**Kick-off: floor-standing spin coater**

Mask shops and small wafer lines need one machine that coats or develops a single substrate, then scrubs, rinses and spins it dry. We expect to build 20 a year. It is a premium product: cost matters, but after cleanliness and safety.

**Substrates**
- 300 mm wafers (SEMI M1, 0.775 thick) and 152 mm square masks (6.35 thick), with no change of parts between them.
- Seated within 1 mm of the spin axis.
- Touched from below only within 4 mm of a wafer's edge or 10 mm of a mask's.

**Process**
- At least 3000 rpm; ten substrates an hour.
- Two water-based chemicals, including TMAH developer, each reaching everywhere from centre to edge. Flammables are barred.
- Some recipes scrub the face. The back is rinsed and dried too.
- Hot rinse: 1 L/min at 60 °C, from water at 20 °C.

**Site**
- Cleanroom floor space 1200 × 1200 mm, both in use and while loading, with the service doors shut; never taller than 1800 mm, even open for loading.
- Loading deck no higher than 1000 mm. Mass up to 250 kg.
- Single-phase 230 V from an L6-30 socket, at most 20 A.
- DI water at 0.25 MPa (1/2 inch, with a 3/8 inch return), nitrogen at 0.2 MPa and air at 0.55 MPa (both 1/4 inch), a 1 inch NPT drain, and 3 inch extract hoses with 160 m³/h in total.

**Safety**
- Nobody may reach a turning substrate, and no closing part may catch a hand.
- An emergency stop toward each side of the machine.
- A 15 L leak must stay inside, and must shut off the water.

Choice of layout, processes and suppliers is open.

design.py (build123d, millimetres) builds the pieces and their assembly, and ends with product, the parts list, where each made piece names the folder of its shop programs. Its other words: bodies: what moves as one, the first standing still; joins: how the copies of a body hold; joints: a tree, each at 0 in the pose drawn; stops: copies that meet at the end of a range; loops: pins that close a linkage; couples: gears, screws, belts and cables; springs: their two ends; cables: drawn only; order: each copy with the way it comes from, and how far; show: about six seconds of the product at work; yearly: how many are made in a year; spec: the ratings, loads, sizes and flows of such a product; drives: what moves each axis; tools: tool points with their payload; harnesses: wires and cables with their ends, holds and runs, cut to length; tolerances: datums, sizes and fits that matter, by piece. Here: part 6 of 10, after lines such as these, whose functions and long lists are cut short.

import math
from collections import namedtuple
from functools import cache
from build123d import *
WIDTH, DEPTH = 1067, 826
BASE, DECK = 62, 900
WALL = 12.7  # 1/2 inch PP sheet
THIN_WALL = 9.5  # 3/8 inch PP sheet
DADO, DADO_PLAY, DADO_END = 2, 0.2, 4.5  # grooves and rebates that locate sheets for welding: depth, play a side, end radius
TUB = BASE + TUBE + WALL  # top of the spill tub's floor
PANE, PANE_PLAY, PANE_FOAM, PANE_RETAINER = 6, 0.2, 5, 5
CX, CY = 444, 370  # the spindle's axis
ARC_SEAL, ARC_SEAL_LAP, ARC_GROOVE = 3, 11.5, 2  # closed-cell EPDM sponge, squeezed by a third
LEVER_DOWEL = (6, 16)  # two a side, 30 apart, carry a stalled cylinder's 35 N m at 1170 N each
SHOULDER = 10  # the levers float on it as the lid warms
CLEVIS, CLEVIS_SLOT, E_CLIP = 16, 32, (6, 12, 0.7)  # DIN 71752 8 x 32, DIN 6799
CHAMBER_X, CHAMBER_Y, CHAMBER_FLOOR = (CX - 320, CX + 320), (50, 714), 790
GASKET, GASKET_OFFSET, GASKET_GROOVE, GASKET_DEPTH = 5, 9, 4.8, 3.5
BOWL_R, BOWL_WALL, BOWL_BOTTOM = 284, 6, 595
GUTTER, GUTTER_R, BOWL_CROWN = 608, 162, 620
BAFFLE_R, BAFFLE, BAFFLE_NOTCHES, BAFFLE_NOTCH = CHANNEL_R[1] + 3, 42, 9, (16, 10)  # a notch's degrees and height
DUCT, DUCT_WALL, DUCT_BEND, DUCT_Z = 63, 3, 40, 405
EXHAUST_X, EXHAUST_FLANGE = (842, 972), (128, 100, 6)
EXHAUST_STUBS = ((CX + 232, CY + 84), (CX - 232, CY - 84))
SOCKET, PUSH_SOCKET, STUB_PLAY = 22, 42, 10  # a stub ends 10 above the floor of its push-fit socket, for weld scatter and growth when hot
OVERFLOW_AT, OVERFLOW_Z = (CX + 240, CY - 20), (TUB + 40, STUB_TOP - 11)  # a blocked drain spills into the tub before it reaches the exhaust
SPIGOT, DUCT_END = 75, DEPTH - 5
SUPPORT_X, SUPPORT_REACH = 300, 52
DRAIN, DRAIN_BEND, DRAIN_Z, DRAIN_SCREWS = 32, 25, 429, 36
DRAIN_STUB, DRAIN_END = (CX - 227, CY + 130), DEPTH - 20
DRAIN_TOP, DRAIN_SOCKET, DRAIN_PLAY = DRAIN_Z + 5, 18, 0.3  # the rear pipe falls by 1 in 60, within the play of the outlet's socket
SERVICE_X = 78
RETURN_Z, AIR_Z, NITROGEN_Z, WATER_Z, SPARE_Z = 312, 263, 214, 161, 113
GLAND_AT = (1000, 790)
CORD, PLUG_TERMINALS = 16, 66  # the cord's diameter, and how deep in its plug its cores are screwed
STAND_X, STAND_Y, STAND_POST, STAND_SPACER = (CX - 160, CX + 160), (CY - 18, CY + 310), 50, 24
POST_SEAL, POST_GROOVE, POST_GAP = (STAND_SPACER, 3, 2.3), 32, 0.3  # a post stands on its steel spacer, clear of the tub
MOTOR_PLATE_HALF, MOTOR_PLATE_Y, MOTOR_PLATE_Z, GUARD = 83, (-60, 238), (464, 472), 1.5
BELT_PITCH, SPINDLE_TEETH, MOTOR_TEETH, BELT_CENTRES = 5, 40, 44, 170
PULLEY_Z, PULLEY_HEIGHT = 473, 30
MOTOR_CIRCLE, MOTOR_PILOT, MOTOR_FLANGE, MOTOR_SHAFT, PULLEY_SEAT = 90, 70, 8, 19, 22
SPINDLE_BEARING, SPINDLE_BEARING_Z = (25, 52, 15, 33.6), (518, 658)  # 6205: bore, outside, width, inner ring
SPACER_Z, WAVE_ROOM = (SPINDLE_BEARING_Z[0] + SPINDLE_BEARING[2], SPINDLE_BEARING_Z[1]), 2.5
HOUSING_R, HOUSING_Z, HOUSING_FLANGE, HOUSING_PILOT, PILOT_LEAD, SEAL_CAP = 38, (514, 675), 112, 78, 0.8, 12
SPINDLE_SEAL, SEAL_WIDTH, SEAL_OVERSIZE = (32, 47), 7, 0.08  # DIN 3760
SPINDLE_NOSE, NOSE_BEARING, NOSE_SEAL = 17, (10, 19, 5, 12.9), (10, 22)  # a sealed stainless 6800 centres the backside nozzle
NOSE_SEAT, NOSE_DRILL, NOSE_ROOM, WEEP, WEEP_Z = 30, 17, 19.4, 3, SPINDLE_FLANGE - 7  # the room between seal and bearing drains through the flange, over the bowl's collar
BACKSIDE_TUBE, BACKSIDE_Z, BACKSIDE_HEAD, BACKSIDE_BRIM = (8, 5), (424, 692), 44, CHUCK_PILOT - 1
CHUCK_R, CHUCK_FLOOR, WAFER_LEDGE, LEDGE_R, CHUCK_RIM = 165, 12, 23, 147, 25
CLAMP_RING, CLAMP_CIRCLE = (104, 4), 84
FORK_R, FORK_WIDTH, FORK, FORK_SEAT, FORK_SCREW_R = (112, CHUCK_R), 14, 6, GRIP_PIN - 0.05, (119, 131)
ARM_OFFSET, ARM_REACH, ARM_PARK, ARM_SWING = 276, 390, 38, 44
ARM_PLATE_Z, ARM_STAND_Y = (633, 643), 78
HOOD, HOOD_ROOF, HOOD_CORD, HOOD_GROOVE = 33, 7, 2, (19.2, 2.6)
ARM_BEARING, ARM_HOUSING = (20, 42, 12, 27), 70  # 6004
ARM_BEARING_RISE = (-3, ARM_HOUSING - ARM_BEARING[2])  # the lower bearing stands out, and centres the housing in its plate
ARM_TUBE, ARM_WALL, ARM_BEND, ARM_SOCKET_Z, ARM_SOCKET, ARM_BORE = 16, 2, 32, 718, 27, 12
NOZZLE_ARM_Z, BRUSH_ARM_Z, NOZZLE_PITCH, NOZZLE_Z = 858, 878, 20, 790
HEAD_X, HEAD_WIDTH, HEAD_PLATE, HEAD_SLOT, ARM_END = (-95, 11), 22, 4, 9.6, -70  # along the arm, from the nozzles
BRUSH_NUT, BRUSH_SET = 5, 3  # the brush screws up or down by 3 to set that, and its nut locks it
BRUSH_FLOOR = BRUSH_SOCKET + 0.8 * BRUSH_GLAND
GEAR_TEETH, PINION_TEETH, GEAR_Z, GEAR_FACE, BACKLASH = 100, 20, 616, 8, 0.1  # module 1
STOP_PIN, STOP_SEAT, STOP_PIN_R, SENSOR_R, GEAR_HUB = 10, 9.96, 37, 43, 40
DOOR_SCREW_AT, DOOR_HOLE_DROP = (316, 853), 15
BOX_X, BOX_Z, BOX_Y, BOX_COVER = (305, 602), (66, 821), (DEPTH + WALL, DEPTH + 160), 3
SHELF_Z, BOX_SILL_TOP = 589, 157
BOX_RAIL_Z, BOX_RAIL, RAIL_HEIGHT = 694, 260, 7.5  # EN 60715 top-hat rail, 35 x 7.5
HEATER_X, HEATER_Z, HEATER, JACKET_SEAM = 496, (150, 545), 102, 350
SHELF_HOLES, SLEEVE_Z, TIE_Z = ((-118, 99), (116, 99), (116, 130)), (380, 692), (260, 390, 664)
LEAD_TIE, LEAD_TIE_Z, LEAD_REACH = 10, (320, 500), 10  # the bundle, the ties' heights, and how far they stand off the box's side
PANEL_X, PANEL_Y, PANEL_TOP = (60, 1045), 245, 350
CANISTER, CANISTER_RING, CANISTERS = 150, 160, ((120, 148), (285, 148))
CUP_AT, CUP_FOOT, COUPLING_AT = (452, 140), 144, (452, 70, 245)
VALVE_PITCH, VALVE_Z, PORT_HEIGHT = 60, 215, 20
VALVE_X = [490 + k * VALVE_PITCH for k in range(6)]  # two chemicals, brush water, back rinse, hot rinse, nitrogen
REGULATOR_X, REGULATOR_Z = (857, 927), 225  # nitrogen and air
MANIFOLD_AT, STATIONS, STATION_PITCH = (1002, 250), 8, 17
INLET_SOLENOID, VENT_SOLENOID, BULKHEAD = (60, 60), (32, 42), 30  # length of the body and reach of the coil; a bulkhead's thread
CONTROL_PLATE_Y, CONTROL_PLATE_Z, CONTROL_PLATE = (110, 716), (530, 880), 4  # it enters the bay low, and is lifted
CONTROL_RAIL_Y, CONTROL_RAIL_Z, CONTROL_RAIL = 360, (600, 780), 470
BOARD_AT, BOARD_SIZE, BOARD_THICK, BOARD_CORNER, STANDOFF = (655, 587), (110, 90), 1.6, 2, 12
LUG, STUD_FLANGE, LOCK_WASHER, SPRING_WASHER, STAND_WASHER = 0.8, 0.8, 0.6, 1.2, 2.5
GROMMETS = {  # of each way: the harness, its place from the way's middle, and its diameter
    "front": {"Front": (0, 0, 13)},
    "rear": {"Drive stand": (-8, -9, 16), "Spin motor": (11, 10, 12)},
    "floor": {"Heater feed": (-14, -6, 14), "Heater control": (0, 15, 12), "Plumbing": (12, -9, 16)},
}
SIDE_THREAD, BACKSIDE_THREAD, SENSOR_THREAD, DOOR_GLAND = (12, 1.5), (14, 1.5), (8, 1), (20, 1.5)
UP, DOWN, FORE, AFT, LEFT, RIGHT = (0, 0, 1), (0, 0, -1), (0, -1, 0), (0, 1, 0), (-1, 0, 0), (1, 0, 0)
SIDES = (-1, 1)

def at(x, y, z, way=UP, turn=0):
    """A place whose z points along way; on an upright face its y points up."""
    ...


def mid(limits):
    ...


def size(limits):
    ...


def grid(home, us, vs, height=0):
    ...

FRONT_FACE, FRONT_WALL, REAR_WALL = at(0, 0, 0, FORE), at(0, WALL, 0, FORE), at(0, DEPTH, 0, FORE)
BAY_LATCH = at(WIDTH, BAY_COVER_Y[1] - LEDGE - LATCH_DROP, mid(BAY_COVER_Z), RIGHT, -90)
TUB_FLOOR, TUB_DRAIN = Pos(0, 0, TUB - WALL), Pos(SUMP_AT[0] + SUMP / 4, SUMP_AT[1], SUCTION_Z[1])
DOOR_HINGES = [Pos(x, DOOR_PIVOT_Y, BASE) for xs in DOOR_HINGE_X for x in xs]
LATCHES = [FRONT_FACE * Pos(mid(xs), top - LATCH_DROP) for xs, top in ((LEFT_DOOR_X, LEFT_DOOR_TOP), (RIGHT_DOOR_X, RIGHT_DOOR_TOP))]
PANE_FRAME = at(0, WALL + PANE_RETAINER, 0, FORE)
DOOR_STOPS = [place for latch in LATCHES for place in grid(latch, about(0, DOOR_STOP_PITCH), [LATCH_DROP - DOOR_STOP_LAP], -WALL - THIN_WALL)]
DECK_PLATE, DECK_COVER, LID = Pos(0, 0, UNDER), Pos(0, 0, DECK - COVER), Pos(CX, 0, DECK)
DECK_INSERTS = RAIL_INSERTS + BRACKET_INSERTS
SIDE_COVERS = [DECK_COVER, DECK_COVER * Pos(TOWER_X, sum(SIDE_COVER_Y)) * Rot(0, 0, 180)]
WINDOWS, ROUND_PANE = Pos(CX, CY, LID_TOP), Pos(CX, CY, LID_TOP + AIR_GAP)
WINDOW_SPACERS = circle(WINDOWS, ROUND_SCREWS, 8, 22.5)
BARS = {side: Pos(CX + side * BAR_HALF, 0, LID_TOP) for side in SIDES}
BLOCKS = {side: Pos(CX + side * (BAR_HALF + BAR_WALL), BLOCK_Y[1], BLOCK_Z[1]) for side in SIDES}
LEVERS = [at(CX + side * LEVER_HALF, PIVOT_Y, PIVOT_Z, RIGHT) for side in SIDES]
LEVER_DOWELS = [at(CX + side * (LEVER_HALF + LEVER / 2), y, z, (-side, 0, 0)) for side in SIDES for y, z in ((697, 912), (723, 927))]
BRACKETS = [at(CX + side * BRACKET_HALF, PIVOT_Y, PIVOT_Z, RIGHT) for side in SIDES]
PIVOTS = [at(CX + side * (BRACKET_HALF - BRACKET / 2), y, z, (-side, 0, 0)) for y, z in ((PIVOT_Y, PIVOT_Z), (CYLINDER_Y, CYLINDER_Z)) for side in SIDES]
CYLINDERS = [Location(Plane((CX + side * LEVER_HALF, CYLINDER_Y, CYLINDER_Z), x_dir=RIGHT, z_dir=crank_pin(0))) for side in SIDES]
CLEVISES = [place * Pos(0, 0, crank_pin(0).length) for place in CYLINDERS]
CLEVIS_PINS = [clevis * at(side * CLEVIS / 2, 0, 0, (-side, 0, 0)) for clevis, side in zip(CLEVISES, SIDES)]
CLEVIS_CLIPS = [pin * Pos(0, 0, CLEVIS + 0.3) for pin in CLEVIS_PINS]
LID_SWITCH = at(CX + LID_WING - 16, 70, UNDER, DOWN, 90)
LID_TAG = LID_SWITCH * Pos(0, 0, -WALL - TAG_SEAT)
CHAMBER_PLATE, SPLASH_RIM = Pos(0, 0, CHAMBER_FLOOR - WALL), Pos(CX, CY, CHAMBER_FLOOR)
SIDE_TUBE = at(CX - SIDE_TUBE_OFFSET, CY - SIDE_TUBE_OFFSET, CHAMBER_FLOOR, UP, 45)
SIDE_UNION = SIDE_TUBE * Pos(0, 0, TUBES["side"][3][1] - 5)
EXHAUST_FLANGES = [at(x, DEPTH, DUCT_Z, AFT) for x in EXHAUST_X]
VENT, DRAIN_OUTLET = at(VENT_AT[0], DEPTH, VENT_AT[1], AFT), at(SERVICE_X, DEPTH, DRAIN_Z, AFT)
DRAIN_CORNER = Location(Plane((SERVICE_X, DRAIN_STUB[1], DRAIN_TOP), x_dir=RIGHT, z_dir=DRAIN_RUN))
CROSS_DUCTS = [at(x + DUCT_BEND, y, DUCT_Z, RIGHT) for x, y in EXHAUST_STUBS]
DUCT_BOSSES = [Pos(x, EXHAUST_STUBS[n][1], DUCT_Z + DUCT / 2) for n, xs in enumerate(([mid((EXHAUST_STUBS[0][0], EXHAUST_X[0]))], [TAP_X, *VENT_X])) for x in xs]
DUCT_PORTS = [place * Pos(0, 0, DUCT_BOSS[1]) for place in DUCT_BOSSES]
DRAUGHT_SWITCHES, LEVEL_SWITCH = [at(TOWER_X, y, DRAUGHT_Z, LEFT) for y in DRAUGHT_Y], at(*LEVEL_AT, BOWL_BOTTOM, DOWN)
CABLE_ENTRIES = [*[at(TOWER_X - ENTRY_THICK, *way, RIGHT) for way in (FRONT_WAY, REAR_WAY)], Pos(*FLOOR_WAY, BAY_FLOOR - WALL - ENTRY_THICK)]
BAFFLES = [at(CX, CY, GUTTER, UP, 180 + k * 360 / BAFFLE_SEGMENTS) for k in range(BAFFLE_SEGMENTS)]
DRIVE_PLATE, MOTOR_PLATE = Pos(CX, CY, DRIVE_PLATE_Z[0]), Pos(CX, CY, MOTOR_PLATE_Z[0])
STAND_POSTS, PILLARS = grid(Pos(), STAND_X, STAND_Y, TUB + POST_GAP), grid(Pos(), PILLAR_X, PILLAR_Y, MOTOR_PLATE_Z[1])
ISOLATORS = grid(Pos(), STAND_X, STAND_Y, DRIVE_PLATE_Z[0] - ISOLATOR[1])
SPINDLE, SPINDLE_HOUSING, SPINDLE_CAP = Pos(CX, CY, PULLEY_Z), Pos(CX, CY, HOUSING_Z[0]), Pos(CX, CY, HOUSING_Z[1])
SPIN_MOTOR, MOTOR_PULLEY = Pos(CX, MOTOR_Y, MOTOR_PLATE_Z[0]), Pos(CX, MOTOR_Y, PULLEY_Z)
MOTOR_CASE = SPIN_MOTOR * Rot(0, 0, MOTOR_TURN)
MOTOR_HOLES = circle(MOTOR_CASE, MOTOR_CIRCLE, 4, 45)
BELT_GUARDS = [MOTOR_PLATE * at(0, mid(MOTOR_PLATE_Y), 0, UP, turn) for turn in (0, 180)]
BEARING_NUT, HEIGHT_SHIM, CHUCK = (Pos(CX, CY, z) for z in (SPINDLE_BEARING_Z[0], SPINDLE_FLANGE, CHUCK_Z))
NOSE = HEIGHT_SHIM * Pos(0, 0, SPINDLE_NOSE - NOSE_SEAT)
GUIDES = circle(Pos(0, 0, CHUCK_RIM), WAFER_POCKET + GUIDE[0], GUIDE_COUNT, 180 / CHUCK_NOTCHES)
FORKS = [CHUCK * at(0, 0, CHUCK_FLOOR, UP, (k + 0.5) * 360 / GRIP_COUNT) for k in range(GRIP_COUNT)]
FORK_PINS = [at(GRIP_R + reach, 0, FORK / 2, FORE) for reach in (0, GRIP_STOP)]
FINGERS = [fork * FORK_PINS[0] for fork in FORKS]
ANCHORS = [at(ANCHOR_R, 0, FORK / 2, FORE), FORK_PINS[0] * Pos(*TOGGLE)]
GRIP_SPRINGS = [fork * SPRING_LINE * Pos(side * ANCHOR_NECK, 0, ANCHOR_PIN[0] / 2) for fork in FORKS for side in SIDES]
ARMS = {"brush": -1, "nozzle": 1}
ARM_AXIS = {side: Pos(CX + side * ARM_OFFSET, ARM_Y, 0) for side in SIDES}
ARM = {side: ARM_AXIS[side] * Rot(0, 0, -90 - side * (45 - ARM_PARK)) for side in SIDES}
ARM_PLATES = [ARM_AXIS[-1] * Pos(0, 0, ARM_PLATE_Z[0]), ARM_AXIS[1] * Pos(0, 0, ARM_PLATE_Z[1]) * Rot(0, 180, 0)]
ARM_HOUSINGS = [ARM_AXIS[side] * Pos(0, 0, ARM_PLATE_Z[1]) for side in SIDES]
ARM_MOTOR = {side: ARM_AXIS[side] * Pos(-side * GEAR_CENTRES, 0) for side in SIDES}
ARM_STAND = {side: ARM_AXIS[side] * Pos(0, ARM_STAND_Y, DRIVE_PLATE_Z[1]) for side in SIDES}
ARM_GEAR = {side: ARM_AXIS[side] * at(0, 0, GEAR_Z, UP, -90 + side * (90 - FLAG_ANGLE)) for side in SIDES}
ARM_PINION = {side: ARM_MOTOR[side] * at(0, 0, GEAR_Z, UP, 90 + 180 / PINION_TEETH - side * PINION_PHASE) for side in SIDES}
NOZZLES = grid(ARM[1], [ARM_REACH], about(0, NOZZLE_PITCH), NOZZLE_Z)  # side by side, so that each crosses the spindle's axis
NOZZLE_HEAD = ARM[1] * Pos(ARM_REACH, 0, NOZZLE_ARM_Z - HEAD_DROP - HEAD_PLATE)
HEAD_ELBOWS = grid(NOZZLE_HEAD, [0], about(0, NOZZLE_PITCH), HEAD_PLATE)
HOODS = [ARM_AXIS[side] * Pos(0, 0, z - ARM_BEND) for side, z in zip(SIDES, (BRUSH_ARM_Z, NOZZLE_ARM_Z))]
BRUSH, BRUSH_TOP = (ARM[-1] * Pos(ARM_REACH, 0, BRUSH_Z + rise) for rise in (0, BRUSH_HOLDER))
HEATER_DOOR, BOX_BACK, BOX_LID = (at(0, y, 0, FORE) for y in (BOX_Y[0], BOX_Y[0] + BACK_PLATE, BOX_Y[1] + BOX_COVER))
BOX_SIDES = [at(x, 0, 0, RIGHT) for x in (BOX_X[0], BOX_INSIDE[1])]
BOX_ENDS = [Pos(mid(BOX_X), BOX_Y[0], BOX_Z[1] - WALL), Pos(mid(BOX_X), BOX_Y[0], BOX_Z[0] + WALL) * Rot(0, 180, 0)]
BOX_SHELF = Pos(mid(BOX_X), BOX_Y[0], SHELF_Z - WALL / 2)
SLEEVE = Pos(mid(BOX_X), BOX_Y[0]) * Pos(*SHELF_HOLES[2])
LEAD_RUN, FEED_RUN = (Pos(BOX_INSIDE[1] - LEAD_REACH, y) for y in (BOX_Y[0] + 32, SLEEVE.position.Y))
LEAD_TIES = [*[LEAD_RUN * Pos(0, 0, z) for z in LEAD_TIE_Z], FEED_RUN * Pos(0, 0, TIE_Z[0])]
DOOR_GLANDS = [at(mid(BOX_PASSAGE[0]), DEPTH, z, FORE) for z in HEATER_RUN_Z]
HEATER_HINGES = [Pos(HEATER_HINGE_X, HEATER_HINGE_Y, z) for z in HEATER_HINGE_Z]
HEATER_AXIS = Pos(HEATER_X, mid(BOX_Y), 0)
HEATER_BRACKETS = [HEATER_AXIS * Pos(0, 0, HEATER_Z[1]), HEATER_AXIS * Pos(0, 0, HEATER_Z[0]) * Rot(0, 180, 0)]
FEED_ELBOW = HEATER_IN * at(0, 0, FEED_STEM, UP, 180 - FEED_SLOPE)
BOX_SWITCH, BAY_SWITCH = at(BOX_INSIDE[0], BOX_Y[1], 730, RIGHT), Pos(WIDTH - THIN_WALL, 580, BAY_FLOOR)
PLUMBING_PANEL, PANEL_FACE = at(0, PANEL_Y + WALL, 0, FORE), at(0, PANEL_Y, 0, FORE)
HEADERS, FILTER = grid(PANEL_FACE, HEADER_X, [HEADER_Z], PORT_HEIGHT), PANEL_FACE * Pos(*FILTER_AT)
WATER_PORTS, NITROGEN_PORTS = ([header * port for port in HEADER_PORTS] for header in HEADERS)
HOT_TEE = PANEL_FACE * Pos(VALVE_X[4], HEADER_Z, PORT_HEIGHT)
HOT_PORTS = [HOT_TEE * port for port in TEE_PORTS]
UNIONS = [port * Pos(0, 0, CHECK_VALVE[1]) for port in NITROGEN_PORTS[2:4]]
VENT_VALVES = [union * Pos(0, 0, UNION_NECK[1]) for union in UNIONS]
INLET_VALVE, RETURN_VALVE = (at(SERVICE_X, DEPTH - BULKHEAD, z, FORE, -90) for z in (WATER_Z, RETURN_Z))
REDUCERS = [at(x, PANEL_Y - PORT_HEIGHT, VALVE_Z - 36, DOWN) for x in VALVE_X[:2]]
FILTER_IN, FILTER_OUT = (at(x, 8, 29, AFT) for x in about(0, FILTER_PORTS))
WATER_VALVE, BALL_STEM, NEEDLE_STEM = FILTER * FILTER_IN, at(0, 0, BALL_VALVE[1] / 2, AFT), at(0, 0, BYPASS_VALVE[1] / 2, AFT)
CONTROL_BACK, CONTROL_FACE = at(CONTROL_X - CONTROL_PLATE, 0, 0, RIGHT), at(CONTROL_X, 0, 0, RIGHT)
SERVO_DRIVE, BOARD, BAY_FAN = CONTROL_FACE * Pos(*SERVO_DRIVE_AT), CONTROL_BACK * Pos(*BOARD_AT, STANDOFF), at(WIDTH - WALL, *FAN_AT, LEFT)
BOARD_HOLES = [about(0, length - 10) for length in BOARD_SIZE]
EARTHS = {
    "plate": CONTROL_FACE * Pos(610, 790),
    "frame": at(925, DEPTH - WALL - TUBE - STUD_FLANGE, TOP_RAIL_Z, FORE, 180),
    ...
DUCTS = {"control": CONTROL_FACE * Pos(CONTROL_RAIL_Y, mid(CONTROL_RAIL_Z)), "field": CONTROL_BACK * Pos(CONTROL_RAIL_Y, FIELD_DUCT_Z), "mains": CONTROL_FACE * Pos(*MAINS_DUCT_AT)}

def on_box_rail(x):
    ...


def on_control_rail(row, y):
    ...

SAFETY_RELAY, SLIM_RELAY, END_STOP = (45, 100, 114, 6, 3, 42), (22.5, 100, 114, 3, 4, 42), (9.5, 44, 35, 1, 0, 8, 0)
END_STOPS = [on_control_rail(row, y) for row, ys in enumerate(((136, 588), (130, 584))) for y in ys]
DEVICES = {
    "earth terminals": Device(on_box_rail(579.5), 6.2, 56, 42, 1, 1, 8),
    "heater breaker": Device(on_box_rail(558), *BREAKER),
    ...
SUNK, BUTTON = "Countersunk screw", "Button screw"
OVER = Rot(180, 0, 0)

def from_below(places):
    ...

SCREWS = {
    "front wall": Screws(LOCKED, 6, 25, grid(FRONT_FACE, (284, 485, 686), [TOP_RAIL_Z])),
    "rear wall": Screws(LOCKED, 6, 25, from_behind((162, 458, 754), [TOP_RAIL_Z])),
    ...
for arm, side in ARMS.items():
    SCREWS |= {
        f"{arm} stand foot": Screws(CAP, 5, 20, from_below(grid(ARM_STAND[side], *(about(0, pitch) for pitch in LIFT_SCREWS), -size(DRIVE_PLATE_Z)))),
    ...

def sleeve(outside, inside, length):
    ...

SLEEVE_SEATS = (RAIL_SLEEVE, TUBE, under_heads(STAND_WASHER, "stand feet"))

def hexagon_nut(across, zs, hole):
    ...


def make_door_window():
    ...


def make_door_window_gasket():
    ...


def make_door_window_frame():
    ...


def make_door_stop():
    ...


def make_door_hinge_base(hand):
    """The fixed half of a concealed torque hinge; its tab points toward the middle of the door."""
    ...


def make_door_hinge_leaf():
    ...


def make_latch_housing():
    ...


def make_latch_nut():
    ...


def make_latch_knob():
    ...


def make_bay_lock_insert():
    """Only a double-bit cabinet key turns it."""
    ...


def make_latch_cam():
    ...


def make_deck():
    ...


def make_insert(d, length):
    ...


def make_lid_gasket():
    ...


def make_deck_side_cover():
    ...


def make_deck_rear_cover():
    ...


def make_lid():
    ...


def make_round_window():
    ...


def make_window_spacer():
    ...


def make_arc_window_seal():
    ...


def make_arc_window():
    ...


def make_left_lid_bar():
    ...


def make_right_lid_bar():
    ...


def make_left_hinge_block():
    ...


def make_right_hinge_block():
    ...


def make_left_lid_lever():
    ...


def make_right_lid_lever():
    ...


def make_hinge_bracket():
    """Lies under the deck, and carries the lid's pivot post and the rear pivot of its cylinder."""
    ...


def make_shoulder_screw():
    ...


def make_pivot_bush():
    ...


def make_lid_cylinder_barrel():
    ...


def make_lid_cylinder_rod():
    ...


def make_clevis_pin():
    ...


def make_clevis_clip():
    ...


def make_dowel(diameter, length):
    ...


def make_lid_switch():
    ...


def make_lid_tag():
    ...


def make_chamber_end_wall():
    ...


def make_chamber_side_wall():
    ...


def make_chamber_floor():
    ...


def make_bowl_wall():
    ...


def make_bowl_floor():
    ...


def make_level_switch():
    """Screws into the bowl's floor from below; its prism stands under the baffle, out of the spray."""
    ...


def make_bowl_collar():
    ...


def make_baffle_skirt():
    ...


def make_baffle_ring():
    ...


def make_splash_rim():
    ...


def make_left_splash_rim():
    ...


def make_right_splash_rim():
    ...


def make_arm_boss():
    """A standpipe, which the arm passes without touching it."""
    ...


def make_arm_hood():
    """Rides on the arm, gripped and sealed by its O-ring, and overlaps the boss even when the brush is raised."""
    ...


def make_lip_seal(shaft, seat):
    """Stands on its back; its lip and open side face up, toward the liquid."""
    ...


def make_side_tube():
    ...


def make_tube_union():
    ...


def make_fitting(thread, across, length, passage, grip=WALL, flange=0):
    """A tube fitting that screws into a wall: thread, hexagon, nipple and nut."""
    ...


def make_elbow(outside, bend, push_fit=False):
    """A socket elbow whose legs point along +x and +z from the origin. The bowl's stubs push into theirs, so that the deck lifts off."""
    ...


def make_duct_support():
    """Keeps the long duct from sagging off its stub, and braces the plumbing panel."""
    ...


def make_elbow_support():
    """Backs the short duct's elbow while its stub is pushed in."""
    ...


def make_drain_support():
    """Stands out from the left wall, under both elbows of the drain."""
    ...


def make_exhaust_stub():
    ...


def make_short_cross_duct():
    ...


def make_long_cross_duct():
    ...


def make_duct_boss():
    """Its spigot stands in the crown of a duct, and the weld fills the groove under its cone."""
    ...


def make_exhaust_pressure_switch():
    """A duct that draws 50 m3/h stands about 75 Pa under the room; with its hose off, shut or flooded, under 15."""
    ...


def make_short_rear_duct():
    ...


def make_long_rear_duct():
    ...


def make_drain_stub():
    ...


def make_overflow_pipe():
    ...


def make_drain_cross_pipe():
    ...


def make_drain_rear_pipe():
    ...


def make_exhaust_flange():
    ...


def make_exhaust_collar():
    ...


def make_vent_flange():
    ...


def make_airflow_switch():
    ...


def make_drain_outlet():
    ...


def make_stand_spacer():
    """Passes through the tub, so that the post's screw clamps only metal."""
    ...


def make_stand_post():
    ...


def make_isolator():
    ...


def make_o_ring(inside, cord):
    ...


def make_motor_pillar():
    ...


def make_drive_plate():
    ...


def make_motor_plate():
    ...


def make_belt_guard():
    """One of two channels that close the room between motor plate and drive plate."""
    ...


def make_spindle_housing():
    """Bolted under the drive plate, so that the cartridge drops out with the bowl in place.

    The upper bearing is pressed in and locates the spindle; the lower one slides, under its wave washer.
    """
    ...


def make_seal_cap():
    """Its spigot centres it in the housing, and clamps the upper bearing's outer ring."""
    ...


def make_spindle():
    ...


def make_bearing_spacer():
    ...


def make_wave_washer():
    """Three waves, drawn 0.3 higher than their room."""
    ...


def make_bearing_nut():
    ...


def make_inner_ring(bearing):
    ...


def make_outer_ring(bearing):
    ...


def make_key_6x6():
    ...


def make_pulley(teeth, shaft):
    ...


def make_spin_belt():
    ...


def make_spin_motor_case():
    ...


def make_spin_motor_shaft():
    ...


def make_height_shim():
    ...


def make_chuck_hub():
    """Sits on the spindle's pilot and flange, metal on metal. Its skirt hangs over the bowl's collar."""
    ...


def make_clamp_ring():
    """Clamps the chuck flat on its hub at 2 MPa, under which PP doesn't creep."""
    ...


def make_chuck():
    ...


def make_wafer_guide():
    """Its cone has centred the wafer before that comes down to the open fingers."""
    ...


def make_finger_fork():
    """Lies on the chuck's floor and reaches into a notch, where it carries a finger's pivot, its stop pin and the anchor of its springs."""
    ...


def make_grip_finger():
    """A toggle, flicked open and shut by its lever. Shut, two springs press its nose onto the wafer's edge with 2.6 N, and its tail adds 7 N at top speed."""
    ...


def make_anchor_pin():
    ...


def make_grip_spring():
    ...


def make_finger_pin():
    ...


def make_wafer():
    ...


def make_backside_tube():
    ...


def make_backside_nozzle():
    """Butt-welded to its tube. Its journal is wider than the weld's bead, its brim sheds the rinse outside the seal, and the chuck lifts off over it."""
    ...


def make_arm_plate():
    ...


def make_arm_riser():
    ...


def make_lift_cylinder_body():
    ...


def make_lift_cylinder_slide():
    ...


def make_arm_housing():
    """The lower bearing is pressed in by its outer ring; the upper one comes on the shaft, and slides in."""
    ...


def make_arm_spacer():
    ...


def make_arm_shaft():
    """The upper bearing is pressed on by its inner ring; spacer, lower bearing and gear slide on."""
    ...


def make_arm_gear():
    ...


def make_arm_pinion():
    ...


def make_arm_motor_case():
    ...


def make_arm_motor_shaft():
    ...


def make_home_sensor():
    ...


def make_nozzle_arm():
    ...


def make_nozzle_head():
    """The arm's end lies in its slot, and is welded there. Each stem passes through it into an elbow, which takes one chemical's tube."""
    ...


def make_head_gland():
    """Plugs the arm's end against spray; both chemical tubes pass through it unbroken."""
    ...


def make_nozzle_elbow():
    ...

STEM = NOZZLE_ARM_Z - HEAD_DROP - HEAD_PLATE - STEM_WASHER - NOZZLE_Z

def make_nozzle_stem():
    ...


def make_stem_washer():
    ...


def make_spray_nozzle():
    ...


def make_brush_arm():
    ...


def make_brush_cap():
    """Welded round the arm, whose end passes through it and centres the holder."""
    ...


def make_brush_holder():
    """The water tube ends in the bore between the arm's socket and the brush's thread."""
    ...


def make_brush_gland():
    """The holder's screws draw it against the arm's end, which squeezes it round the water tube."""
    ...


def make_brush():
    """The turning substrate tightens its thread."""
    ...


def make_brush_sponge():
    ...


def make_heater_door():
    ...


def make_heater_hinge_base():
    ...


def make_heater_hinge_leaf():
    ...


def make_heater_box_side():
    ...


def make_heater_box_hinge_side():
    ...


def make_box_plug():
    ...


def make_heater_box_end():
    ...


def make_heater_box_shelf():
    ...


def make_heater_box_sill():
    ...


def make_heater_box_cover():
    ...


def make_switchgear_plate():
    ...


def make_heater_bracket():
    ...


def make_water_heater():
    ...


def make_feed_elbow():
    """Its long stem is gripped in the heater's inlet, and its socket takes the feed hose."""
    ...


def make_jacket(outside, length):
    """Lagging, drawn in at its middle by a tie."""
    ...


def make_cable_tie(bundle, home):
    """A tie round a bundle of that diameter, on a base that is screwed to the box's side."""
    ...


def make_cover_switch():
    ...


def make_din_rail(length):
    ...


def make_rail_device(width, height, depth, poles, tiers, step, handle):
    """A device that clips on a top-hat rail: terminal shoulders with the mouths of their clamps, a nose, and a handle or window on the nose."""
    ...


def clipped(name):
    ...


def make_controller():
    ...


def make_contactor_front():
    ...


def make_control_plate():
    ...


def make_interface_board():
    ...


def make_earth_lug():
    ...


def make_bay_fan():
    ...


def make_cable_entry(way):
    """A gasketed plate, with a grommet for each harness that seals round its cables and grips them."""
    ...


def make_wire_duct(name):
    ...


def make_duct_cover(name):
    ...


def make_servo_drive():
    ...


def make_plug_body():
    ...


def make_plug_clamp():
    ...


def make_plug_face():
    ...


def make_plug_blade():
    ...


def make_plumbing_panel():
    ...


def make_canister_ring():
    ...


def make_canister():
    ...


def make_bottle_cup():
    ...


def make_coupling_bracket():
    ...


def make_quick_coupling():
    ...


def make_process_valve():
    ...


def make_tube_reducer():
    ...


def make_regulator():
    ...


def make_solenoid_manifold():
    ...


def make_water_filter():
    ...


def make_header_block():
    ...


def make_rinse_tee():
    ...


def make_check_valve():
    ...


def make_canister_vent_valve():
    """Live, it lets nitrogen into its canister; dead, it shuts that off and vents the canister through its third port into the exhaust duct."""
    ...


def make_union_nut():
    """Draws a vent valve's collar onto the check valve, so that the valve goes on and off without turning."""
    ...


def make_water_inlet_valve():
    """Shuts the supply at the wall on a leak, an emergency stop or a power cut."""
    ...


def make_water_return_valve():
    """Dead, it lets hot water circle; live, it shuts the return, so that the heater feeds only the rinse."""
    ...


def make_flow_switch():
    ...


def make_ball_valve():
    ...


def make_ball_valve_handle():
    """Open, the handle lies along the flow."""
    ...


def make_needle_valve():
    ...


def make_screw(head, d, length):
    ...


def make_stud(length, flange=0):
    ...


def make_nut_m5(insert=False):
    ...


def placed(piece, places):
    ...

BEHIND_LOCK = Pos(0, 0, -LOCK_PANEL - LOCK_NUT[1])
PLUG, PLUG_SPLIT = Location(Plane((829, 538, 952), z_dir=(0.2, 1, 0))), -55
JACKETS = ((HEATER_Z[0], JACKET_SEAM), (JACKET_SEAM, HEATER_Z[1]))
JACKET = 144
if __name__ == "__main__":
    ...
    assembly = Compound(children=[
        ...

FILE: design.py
        FRONT_WALL * Pos(0, 0, THIN_WALL - PANE) * make_door_window(),  # Door window-1
        FRONT_WALL * Pos(0, 0, THIN_WALL - PANE - PANE_FOAM) * make_door_window_gasket(),  # Door window gasket-1
        PANE_FRAME * make_door_window_frame(),  # Door window frame-1
        *placed(make_door_hinge_base(1), DOOR_HINGES[::2]),  # Left door hinge base
        *placed(make_door_hinge_base(-1), DOOR_HINGES[1::2]),  # Right door hinge base
        *placed(make_door_hinge_leaf(), DOOR_HINGES),  # Door hinge leaf
        *placed(make_door_stop(), DOOR_STOPS),  # Door stop
        *placed(make_latch_housing(), LATCHES),  # Latch housing
        *placed(make_latch_knob(), LATCHES),  # Latch knob
        BAY_LATCH * make_latch_housing(),  # Bay lock housing-1
        BAY_LATCH * make_bay_lock_insert(),  # Bay lock insert-1
        *placed(make_latch_nut(), [latch * BEHIND_LOCK for latch in (*LATCHES, BAY_LATCH)]),  # Latch nut
        *placed(make_latch_cam(), [*LATCHES, BAY_LATCH]),  # Latch cam

        DECK_PLATE * make_deck(),  # Deck-1
        *placed(make_insert(5, 8), DECK_INSERTS),  # Deck insert
        Pos(0, 0, DECK - GASKET_DEPTH) * make_lid_gasket(),  # Lid gasket-1
        *placed(make_deck_side_cover(), SIDE_COVERS),  # Deck side cover
        DECK_COVER * make_deck_rear_cover(),  # Deck rear cover-1
        LID * make_lid(),  # Lid-1
        ROUND_PANE * make_round_window(),  # Round window-1
        *placed(make_window_spacer(), WINDOW_SPACERS),  # Window spacer
        WINDOWS * Pos(0, 0, -ARC_GROOVE) * make_arc_window_seal(),  # Arc window seal-1
        WINDOWS * make_arc_window(),  # Arc window-1
        BARS[-1] * make_left_lid_bar(),  # Left lid bar-1
        BARS[1] * make_right_lid_bar(),  # Right lid bar-1
        BLOCKS[-1] * make_left_hinge_block(),  # Left hinge block-1
        BLOCKS[1] * make_right_hinge_block(),  # Right hinge block-1
        LEVERS[0] * make_left_lid_lever(),  # Left lid lever-1
        LEVERS[1] * make_right_lid_lever(),  # Right lid lever-1
        *placed(make_dowel(*LEVER_DOWEL), LEVER_DOWELS),  # Lever dowel
        *placed(make_hinge_bracket(), BRACKETS),  # Hinge bracket
        *placed(make_shoulder_screw(), PIVOTS),  # Shoulder screw
        *placed(make_pivot_bush(), [pivot * Pos(0, 0, SHOULDER / 2) for pivot in PIVOTS[:2]] + [pin * Pos(0, 0, CLEVIS / 2) for pin in CLEVIS_PINS]),  # Pivot bush
        *placed(make_lid_cylinder_barrel(), CYLINDERS),  # Lid cylinder barrel
        *placed(make_lid_cylinder_rod(), CLEVISES),  # Lid cylinder rod
        *placed(make_clevis_pin(), CLEVIS_PINS),  # Clevis pin
        *placed(make_clevis_clip(), CLEVIS_CLIPS),  # Clevis clip
        LID_SWITCH * make_lid_switch(),  # Lid interlock switch-1
        LID_TAG * make_lid_tag(),  # Lid tag-1

        *placed(make_chamber_end_wall(), [at(0, y, 0, FORE) for y in (CHAMBER_Y[0], CHAMBER_Y[1] + THIN_WALL)]),  # Chamber end wall
        *placed(make_chamber_side_wall(), [at(x, 0, 0, RIGHT) for x in (CHAMBER_X[0] - THIN_WALL, CHAMBER_X[1])]),  # Chamber side wall
        CHAMBER_PLATE * make_chamber_floor(),  # Chamber floor-1
        Pos(CX, CY, GUTTER - DADO) * make_bowl_wall(),  # Bowl wall-1
        Pos(CX, CY, BOWL_BOTTOM) * make_bowl_floor(),  # Bowl floor-1
        Pos(CX, CY, BOWL_BOTTOM) * make_bowl_collar(),  # Bowl collar-1
        *placed(make_baffle_skirt(), BAFFLES),  # Baffle skirt
        *placed(make_baffle_ring(), [place * Pos(0, 0, BAFFLE) for place in BAFFLES]),  # Baffle ring
        *placed(make_splash_rim(), [SPLASH_RIM, SPLASH_RIM * Rot(0, 0, 180)]),  # Splash rim
        SPLASH_RIM * make_left_splash_rim(),  # Left splash rim-1
        SPLASH_RIM * make_right_splash_rim(),  # Right splash rim-1
        *placed(make_arm_boss(), [ARM_AXIS[side] * Pos(0, 0, CHAMBER_FLOOR) for side in SIDES]),  # Arm boss
        *placed(make_arm_hood(), HOODS),  # Arm hood
        *placed(make_o_ring(ARM_TUBE, HOOD_CORD), [hood * Pos(0, 0, -HOOD_ROOF / 2) for hood in HOODS]),  # Hood seal
        SIDE_TUBE * make_side_tube(),  # Side tube-1
        SIDE_TUBE * make_fitting(12, 16, 22, 6.35),  # Side tube fitting-1
        SIDE_UNION * make_tube_union(),  # Side tube union-1

        *placed(make_exhaust_stub(), [Pos(x, y, DUCT_Z + DUCT_BEND + STUB_PLAY) for x, y in EXHAUST_STUBS]),  # Exhaust stub
        *placed(make_elbow(DUCT, DUCT_BEND, push_fit=True), [Pos(x, y, DUCT_Z) for x, y in EXHAUST_STUBS]),  # Push-fit duct elbow
        *placed(make_elbow(DUCT, DUCT_BEND), [at(x, stub[1], DUCT_Z, AFT) for x, stub in zip(EXHAUST_X, EXHAUST_STUBS)]),  # Duct elbow
        CROSS_DUCTS[0] * make_short_cross_duct(),  # Short cross duct-1
        CROSS_DUCTS[1] * make_long_cross_duct(),  # Long cross duct-1
        *placed(make_duct_boss(), DUCT_BOSSES),  # Duct boss
        *placed(make_exhaust_pressure_switch(), DRAUGHT_SWITCHES),  # Exhaust pressure switch
        at(EXHAUST_X[0], DUCT_END, DUCT_Z, FORE) * make_short_rear_duct(),  # Short rear duct-1
        at(EXHAUST_X[1], DUCT_END, DUCT_Z, FORE) * make_long_rear_duct(),  # Long rear duct-1
        at(SUPPORT_X, PANEL_Y + WALL, TUB, RIGHT) * make_duct_support(),  # Duct support-1
        at(0, EXHAUST_STUBS[0][1] + WALL / 2, 0, FORE) * make_elbow_support(),  # Elbow support-1
        at(0, DRAIN_STUB[1] + WALL / 2, 0, FORE) * make_drain_support(),  # Drain support-1
        *placed(make_exhaust_flange(), EXHAUST_FLANGES),  # Exhaust flange
        *placed(make_exhaust_collar(), [flange * Pos(0, 0, EXHAUST_FLANGE[2]) for flange in EXHAUST_FLANGES] + [VENT]),  # Exhaust collar
        VENT * make_vent_flange(),  # Vent flange-1
        VENT * make_airflow_switch(),  # Airflow switch-1
        Pos(*DRAIN_STUB, DRAIN_TOP + DRAIN_BEND + STUB_PLAY) * make_drain_stub(),  # Drain stub-1
        Pos(*OVERFLOW_AT, OVERFLOW_Z[0]) * make_overflow_pipe(),  # Overflow pipe-1
        LEVEL_SWITCH * make_level_switch(),  # Level switch-1
        at(*DRAIN_STUB, DRAIN_TOP, UP, 180) * make_elbow(DRAIN, DRAIN_BEND, push_fit=True),  # Push-fit drain elbow-1
        DRAIN_CORNER * make_elbow(DRAIN, DRAIN_BEND),  # Drain elbow-1
        at(*DRAIN_STUB, DRAIN_TOP, LEFT) * Pos(0, 0, DRAIN_BEND) * make_drain_cross_pipe(),  # Drain cross pipe-1
        DRAIN_CORNER * Pos(0, 0, DRAIN_BEND) * make_drain_rear_pipe(),  # Drain rear pipe-1
        DRAIN_OUTLET * make_drain_outlet(),  # Drain outlet-1
        at(SERVICE_X, DEPTH, RETURN_Z, AFT) * make_fitting(16, 20, 24, 6, BULKHEAD),  # Water return fitting-1
        at(SERVICE_X, DEPTH, AIR_Z, AFT) * make_fitting(12, 17, 19, 6, BULKHEAD),  # Air inlet fitting-1
        at(SERVICE_X, DEPTH, NITROGEN_Z, AFT) * make_fitting(12, 16, 22, 4, BULKHEAD),  # Nitrogen inlet fitting-1

        at(SERVICE_X, DEPTH, WATER_Z, AFT) * make_fitting(20, 25, 36, 12, BULKHEAD, 38),  # Water inlet fitting-1
        INLET_VALVE * make_water_inlet_valve(),  # Water inlet valve-1
        RETURN_VALVE * make_water_return_valve(),  # Water return valve-1

        *placed(make_stand_spacer(), grid(TUB_FLOOR, STAND_X, STAND_Y)),  # Stand spacer
        *placed(make_stand_post(), STAND_POSTS),  # Stand post
        *placed(make_isolator(), ISOLATORS),  # Isolator
        *placed(make_o_ring(*POST_SEAL[:2]), [post * Pos(0, 0, POST_SEAL[2] / 2 - POST_GAP) for post in STAND_POSTS]),  # Post seal
        *placed(sleeve(23, 10.5, STAND_WASHER), SLEEVE_SEATS[2]),  # Stand washer
        DRIVE_PLATE * make_drive_plate(),  # Drive plate-1
        *placed(make_motor_pillar(), PILLARS),  # Motor pillar
        MOTOR_PLATE * make_motor_plate(),  # Motor plate-1
        *placed(make_belt_guard(), BELT_GUARDS),  # Belt guard
        SPINDLE_HOUSING * make_spindle_housing(),  # Spindle housing-1
        SPINDLE_CAP * make_seal_cap(),  # Seal cap-1
        SPINDLE_CAP * Pos(0, 0, SEAL_CAP - SEAL_WIDTH) * make_lip_seal(*SPINDLE_SEAL),  # Spindle seal-1
        SPINDLE * make_spindle(),  # Spindle-1
        *placed(make_inner_ring(SPINDLE_BEARING), [Pos(CX, CY, z) for z in SPINDLE_BEARING_Z]),  # Spindle bearing inner ring
        *placed(make_outer_ring(SPINDLE_BEARING), [Pos(CX, CY, z) for z in SPINDLE_BEARING_Z]),  # Spindle bearing outer ring
        Pos(CX, CY, SPACER_Z[0]) * make_bearing_spacer(),  # Bearing spacer-1
        Pos(CX, CY, SPACER_Z[0] + WAVE_ROOM / 2) * make_wave_washer(),  # Wave washer-1
        BEARING_NUT * make_bearing_nut(),  # Bearing nut-1
        SPINDLE * make_pulley(SPINDLE_TEETH, PULLEY_SEAT),  # Spindle pulley-1
        MOTOR_PULLEY * make_pulley(MOTOR_TEETH, MOTOR_SHAFT),  # Motor pulley-1
        *placed(make_key_6x6(), [home * at(d / 2 - 3.5, 0, PULLEY_HEIGHT / 2, RIGHT) for home, d in ((SPINDLE, PULLEY_SEAT), (MOTOR_PULLEY, MOTOR_SHAFT))]),  # Parallel key
        SPINDLE * Pos(0, 0, 3) * make_spin_belt(),  # Spin belt-1
        MOTOR_CASE * make_spin_motor_case(),  # Spin motor case-1
        *placed(make_nut_m5(insert=True), from_below(hole * Pos(0, 0, -MOTOR_FLANGE) for hole in MOTOR_HOLES)),  # Lock nut M5
        SPIN_MOTOR * make_spin_motor_shaft(),  # Spin motor shaft-1
        NOSE * make_inner_ring(NOSE_BEARING),  # Nose bearing inner ring-1
        NOSE * make_outer_ring(NOSE_BEARING),  # Nose bearing outer ring-1
        NOSE * Pos(0, 0, NOSE_SEAT - SEAL_WIDTH) * make_lip_seal(*NOSE_SEAL),  # Nose seal-1
        HEIGHT_SHIM * make_height_shim(),  # Height shim-1
        CHUCK * make_chuck_hub(),  # Chuck hub-1
        CHUCK * make_chuck(),  # Chuck-1
        CHUCK * Pos(0, 0, CHUCK_FLOOR - CLAMP_RING[1]) * make_clamp_ring(),  # Clamp ring-1
        *placed(make_wafer_guide(), [CHUCK * place for place in GUIDES]),  # Wafer guide
        *placed(make_finger_fork(), FORKS),  # Finger fork
        *placed(make_grip_finger(), FINGERS),  # Grip finger
        *placed(make_finger_pin(), [fork * pin * Pos(0, 0, FORK_WIDTH / 2) * OVER for fork in FORKS for pin in FORK_PINS]),  # Finger pin
        *placed(make_anchor_pin(), [fork * anchor for fork in FORKS for anchor in ANCHORS]),  # Anchor pin
        *placed(make_grip_spring(), GRIP_SPRINGS),  # Grip spring
        CHUCK * Pos(0, 0, WAFER_LEDGE) * make_wafer(),  # Wafer-1
        Pos(CX, CY, BACKSIDE_Z[0]) * make_backside_tube(),  # Backside tube-1
        Pos(CX, CY, BACKSIDE_Z[1]) * make_backside_nozzle(),  # Backside nozzle-1
        MOTOR_PLATE * OVER * make_fitting(14, 19, 24, 8, size(MOTOR_PLATE_Z)),  # Backside fitting-1

        *placed(make_arm_plate(), ARM_PLATES),  # Arm plate
        ARM_STAND[1] * make_arm_riser(),  # Arm riser-1
        ARM_STAND[-1] * make_lift_cylinder_body(),  # Lift cylinder body-1
        ARM_STAND[-1] * make_lift_cylinder_slide(),  # Lift cylinder slide-1
        *placed(make_arm_housing(), ARM_HOUSINGS),  # Arm housing
        *placed(make_inner_ring(ARM_BEARING), [home * Pos(0, 0, z) for home in ARM_HOUSINGS for z in ARM_BEARING_RISE]),  # Arm bearing inner ring
        *placed(make_outer_ring(ARM_BEARING), [home * Pos(0, 0, z) for home in ARM_HOUSINGS for z in ARM_BEARING_RISE]),  # Arm bearing outer ring
        *placed(make_arm_spacer(), [home * Pos(0, 0, ARM_BEARING_RISE[0] + ARM_BEARING[2]) for home in ARM_HOUSINGS]),  # Arm spacer
        *placed(make_arm_shaft(), ARM_GEAR.values()),  # Arm shaft
        *placed(make_arm_gear(), ARM_GEAR.values()),  # Arm gear
        *placed(make_arm_pinion(), ARM_PINION.values()),  # Arm pinion
        *placed(make_arm_motor_case(), [ARM_MOTOR[side] * Pos(0, 0, ARM_PLATE_Z[1]) for side in SIDES]),  # Arm motor case
        *placed(make_arm_motor_shaft(), [ARM_PINION[side] * Pos(0, 0, ARM_PLATE_Z[1] - GEAR_Z) for side in SIDES]),  # Arm motor shaft
        *placed(make_dowel(STOP_PIN, 26), [ARM_AXIS[side] * Pos(0, -STOP_PIN_R, ARM_PLATE_Z[1] - 26) for side in SIDES]),  # Stop pin
        *placed(make_home_sensor(), [ARM_AXIS[side] * at(side * SENSOR_R, 0, ARM_PLATE_Z[1], UP, 30) for side in SIDES]),  # Home sensor
        ARM[1] * Pos(0, 0, ARM_SOCKET_Z) * make_nozzle_arm(),  # Nozzle arm-1
        NOZZLE_HEAD * make_nozzle_head(),  # Nozzle head-1
        *placed(make_nozzle_elbow(), HEAD_ELBOWS),  # Nozzle elbow
        ARM[1] * at(ARM_REACH + ARM_END, 0, NOZZLE_ARM_Z, LEFT) * make_head_gland(),  # Head gland-1
        *placed(make_nozzle_stem(), NOZZLES),  # Nozzle stem
        *placed(make_stem_washer(), [place * Pos(0, 0, STEM) for place in NOZZLES]),  # Stem washer
        *placed(make_spray_nozzle(), NOZZLES),  # Spray nozzle
        ARM[-1] * Pos(0, 0, ARM_SOCKET_Z) * make_brush_arm(),  # Brush arm-1
        BRUSH_TOP * make_brush_cap(),  # Brush cap-1
        BRUSH * make_brush_holder(),  # Brush holder-1
        BRUSH_TOP * Pos(0, 0, -BRUSH_FLOOR) * make_brush_gland(),  # Brush gland-1
        BRUSH * hexagon_nut(16, (BRUSH_SET, BRUSH_SET + BRUSH_NUT), 10),  # Brush lock nut-1
        BRUSH * make_brush(),  # Brush-1
        BRUSH * make_brush_sponge(),  # Brush sponge-1

        HEATER_DOOR * make_heater_door(),  # Heater door-1
        *placed(make_heater_hinge_base(), HEATER_HINGES),  # Heater hinge base
        *placed(make_heater_hinge_leaf(), HEATER_HINGES),  # Heater hinge leaf
        *placed(sleeve(11, 5.3, SPRING_WASHER), from_below(SCREWS["hinge bases"].places + SCREWS["spin motor"].places)),  # Spring washer
        at(DOOR_SCREW_AT[0], BOX_Y[0], DOOR_SCREW_AT[1], AFT) * make_screw(BUTTON, 6, 25),  # Heater door screw-1
        at(DOOR_SCREW_AT[0], DEPTH, DOOR_SCREW_AT[1], AFT) * make_insert(6, 12),  # Wall insert-1
        BOX_SIDES[0] * make_heater_box_side(),  # Heater box side-1
        BOX_SIDES[1] * make_heater_box_hinge_side(),  # Heater box hinge side-1
        BOX_SIDES[1] * Pos(BOX_Y[1] - 25, BOX_SILL_TOP + 20, WALL) * make_box_plug(),  # Box plug-1
        *placed(make_heater_box_end(), BOX_ENDS),  # Heater box end
        BOX_SHELF * make_heater_box_shelf(),  # Heater box shelf-1
        at(0, BOX_Y[1], 0, FORE) * make_heater_box_sill(),  # Heater box sill-1
        BOX_LID * make_heater_box_cover(),  # Heater box cover-1
        BOX_BACK * make_switchgear_plate(),  # Switchgear plate-1
        on_box_rail(mid(BOX_X)) * make_din_rail(BOX_RAIL),  # Heater rail-1
        clipped("earth terminals"),  # Earth terminal-1
        clipped("heater breaker"),  # Heater breaker-1
        clipped("heater contactor"),  # Heater contactor-1
        DEVICES["heater contactor"].place * Pos(0, -4, DEVICES["heater contactor"].depth) * make_contactor_front(),  # Heater contactor front-1
        clipped("solid-state relay"),  # Solid-state relay-1
        BOX_SWITCH * make_cover_switch(),  # Cover interlock switch-1
        *placed(make_heater_bracket(), HEATER_BRACKETS),  # Heater bracket
        HEATER_AXIS * Pos(0, 0, HEATER_Z[0]) * make_water_heater(),  # Water heater-1
        FEED_ELBOW * make_feed_elbow(),  # Feed elbow-1
        HEATER_AXIS * Pos(0, 0, HEATER_Z[0]) * make_jacket(JACKET, size(JACKETS[0])),  # Lower heater jacket-1
        HEATER_AXIS * Pos(0, 0, JACKET_SEAM) * make_jacket(JACKET, size(JACKETS[1])),  # Upper heater jacket-1
        *placed(sleeve(JACKET - 3, JACKET - 6, 7.6), [HEATER_AXIS * Pos(0, 0, mid(zs) - 3.8) for zs in JACKETS]),  # Jacket tie
        SLEEVE * Pos(0, 0, SLEEVE_Z[0]) * sleeve(22, 19, size(SLEEVE_Z)),  # Cable sleeve-1
        *placed(make_cable_tie(22, SLEEVE), [SLEEVE * Pos(0, 0, z) for z in TIE_Z[1:]]),  # Cable tie
        *placed(make_cable_tie(LEAD_TIE, LEAD_RUN), LEAD_TIES),  # Lead tie
        DOOR_GLANDS[0] * make_fitting(DOOR_GLAND[0], 24, 22, GROMMETS["floor"]["Heater feed"][2]),  # Conduit gland-1
        DOOR_GLANDS[1] * make_fitting(DOOR_GLAND[0], 24, 22, GROMMETS["floor"]["Heater control"][2]),  # Door cable gland-1
        *placed(sleeve(11, 6.4, LOCK_WASHER), from_below(SCREWS["heater ends"].places)),  # Lock washer

        CONTROL_BACK * make_control_plate(),  # Control plate-1
        *placed(make_din_rail(CONTROL_RAIL), [on_control_rail(row, CONTROL_RAIL_Y) for row in (0, 1)]),  # Control rail
        DUCTS["control"] * make_wire_duct("control"),  # Wire duct-1
        DUCTS["control"] * make_duct_cover("control"),  # Wire duct cover-1
        DUCTS["field"] * make_wire_duct("field"),  # Field duct-1
        DUCTS["field"] * make_duct_cover("field"),  # Field duct cover-1
        DUCTS["mains"] * make_wire_duct("mains"),  # Mains duct-1
        DUCTS["mains"] * make_duct_cover("mains"),  # Mains duct cover-1
        SERVO_DRIVE * make_servo_drive(),  # Servo drive-1
        clipped("mains terminals"),  # Terminal strip-1
        clipped("safety terminals"),  # Safety terminal strip-1
        clipped("supply terminals"),  # Fused terminal strip-1
        clipped("main breaker"),  # Main breaker-1
        clipped("earth-leakage switch"),  # Earth-leakage switch-1
        *[clipped(f"{which} contactor") for which in ("main", "second")],  # Main contactor
        *[clipped(f"{circuit} relay") for circuit in ("safety", "lid")],  # Safety relay
        clipped("two-hand relay"),  # Two-hand relay-1
        clipped("standstill monitor"),  # Standstill monitor-1
        *placed(make_rail_device(*END_STOP), END_STOPS),  # Rail end stop
        clipped("safety supply"),  # Safety power supply-1
        clipped("control supply"),  # Control power supply-1
        DEVICES["controller"].place * make_controller(),  # Controller-1
        *[clipped(f"{arm} drive") for arm in ARMS],  # Stepper drive
        BOARD * make_interface_board(),  # Interface board-1
        *placed(sleeve(4.2, 3, STANDOFF), grid(BOARD, *BOARD_HOLES, -STANDOFF)),  # Board standoff
        BAY_FAN * make_bay_fan(),  # Bay fan-1
        CABLE_ENTRIES[0] * make_cable_entry("front"),  # Front cable entry-1
        CABLE_ENTRIES[1] * make_cable_entry("rear"),  # Rear cable entry-1
        CABLE_ENTRIES[2] * make_cable_entry("floor"),  # Floor cable entry-1
        *placed(make_earth_lug(), EARTHS.values()),  # Earth lug
        *placed(sleeve(10, 5.3, LOCK_WASHER), [place * Pos(0, 0, LUG) for place in EARTHS.values()]),  # Earth lock washer
        EARTHS["plate"] * Pos(0, 0, -CONTROL_PLATE) * make_stud(16),  # Plate earth stud-1
        EARTHS["frame"] * make_stud(12, STUD_FLANGE),  # Frame earth stud-1
        *placed(make_stud(12, STUD_FLANGE), [EARTHS["desk"], EARTHS["screen"]]),  # Panel earth stud
        *placed(make_nut_m5(), [place * Pos(0, 0, LUG + LOCK_WASHER) for name, place in EARTHS.items() if name != "stand"]),  # Earth nut
        BAY_SWITCH * make_cover_switch(),  # Cover interlock switch-2
        at(GLAND_AT[0], DEPTH, GLAND_AT[1], AFT) * make_fitting(25, 33, 30, CORD),  # Cord gland-1
        PLUG * make_plug_body(),  # Plug body-1
        PLUG * make_plug_clamp(),  # Plug clamp-1
        PLUG * make_plug_face(),  # Plug face-1
        *placed(make_plug_blade(), [PLUG * Rot(0, 0, 6 + k * 120) for k in range(3)]),  # Plug blade

        PLUMBING_PANEL * make_plumbing_panel(),  # Plumbing panel-1
        *placed(make_canister_ring(), [Pos(x, y, TUB - DADO) for x, y in CANISTERS]),  # Canister ring
        *placed(make_canister(), [Pos(x, y, TUB) for x, y in CANISTERS]),  # Canister
        Pos(*CUP_AT, TUB - DADO) * make_bottle_cup(),  # Bottle cup-1
        Pos(*COUPLING_AT) * make_coupling_bracket(),  # Coupling bracket-1
        at(*COUPLING_AT, LEFT) * make_quick_coupling(),  # Quick coupling-1
        *placed(make_process_valve(), grid(PANEL_FACE, VALVE_X, [VALVE_Z])),  # Process valve
        *placed(make_tube_reducer(), REDUCERS),  # Tube reducer
        *placed(make_regulator(), grid(PANEL_FACE, REGULATOR_X, [REGULATOR_Z])),  # Regulator
        PANEL_FACE * Pos(*MANIFOLD_AT) * make_solenoid_manifold(),  # Solenoid manifold-1
        FILTER * make_water_filter(),  # Water filter-1
        WATER_VALVE * make_ball_valve(),  # Water ball valve-1
        WATER_VALVE * make_ball_valve_handle(),  # Water valve handle-1
        *placed(make_header_block(), HEADERS),  # Header block
        HOT_TEE * make_rinse_tee(),  # Rinse tee-1
        *placed(make_fitting(16, 20, 24, 6.35), [*WATER_PORTS[:2], NITROGEN_PORTS[0], NITROGEN_PORTS[4], HOT_PORTS[0], *DUCT_PORTS]),  # Flare fitting
        *placed(make_fitting(16, 20, 24, 9.5), [WATER_PORTS[2], HOT_PORTS[2], FILTER * FILTER_OUT]),  # Wide flare fitting
        *placed(make_check_valve(), NITROGEN_PORTS[2:4]),  # Check valve
        *placed(make_canister_vent_valve(), VENT_VALVES),  # Canister vent valve
        *placed(make_union_nut(), UNIONS),  # Union nut
        WATER_PORTS[4] * make_flow_switch(),  # Flow switch-1
        *placed(make_box_plug(), [WATER_PORTS[5], NITROGEN_PORTS[5], NITROGEN_PORTS[1], WATER_PORTS[3]]),  # Header blank
        HOT_PORTS[1] * make_needle_valve(),  # Bypass needle valve-1
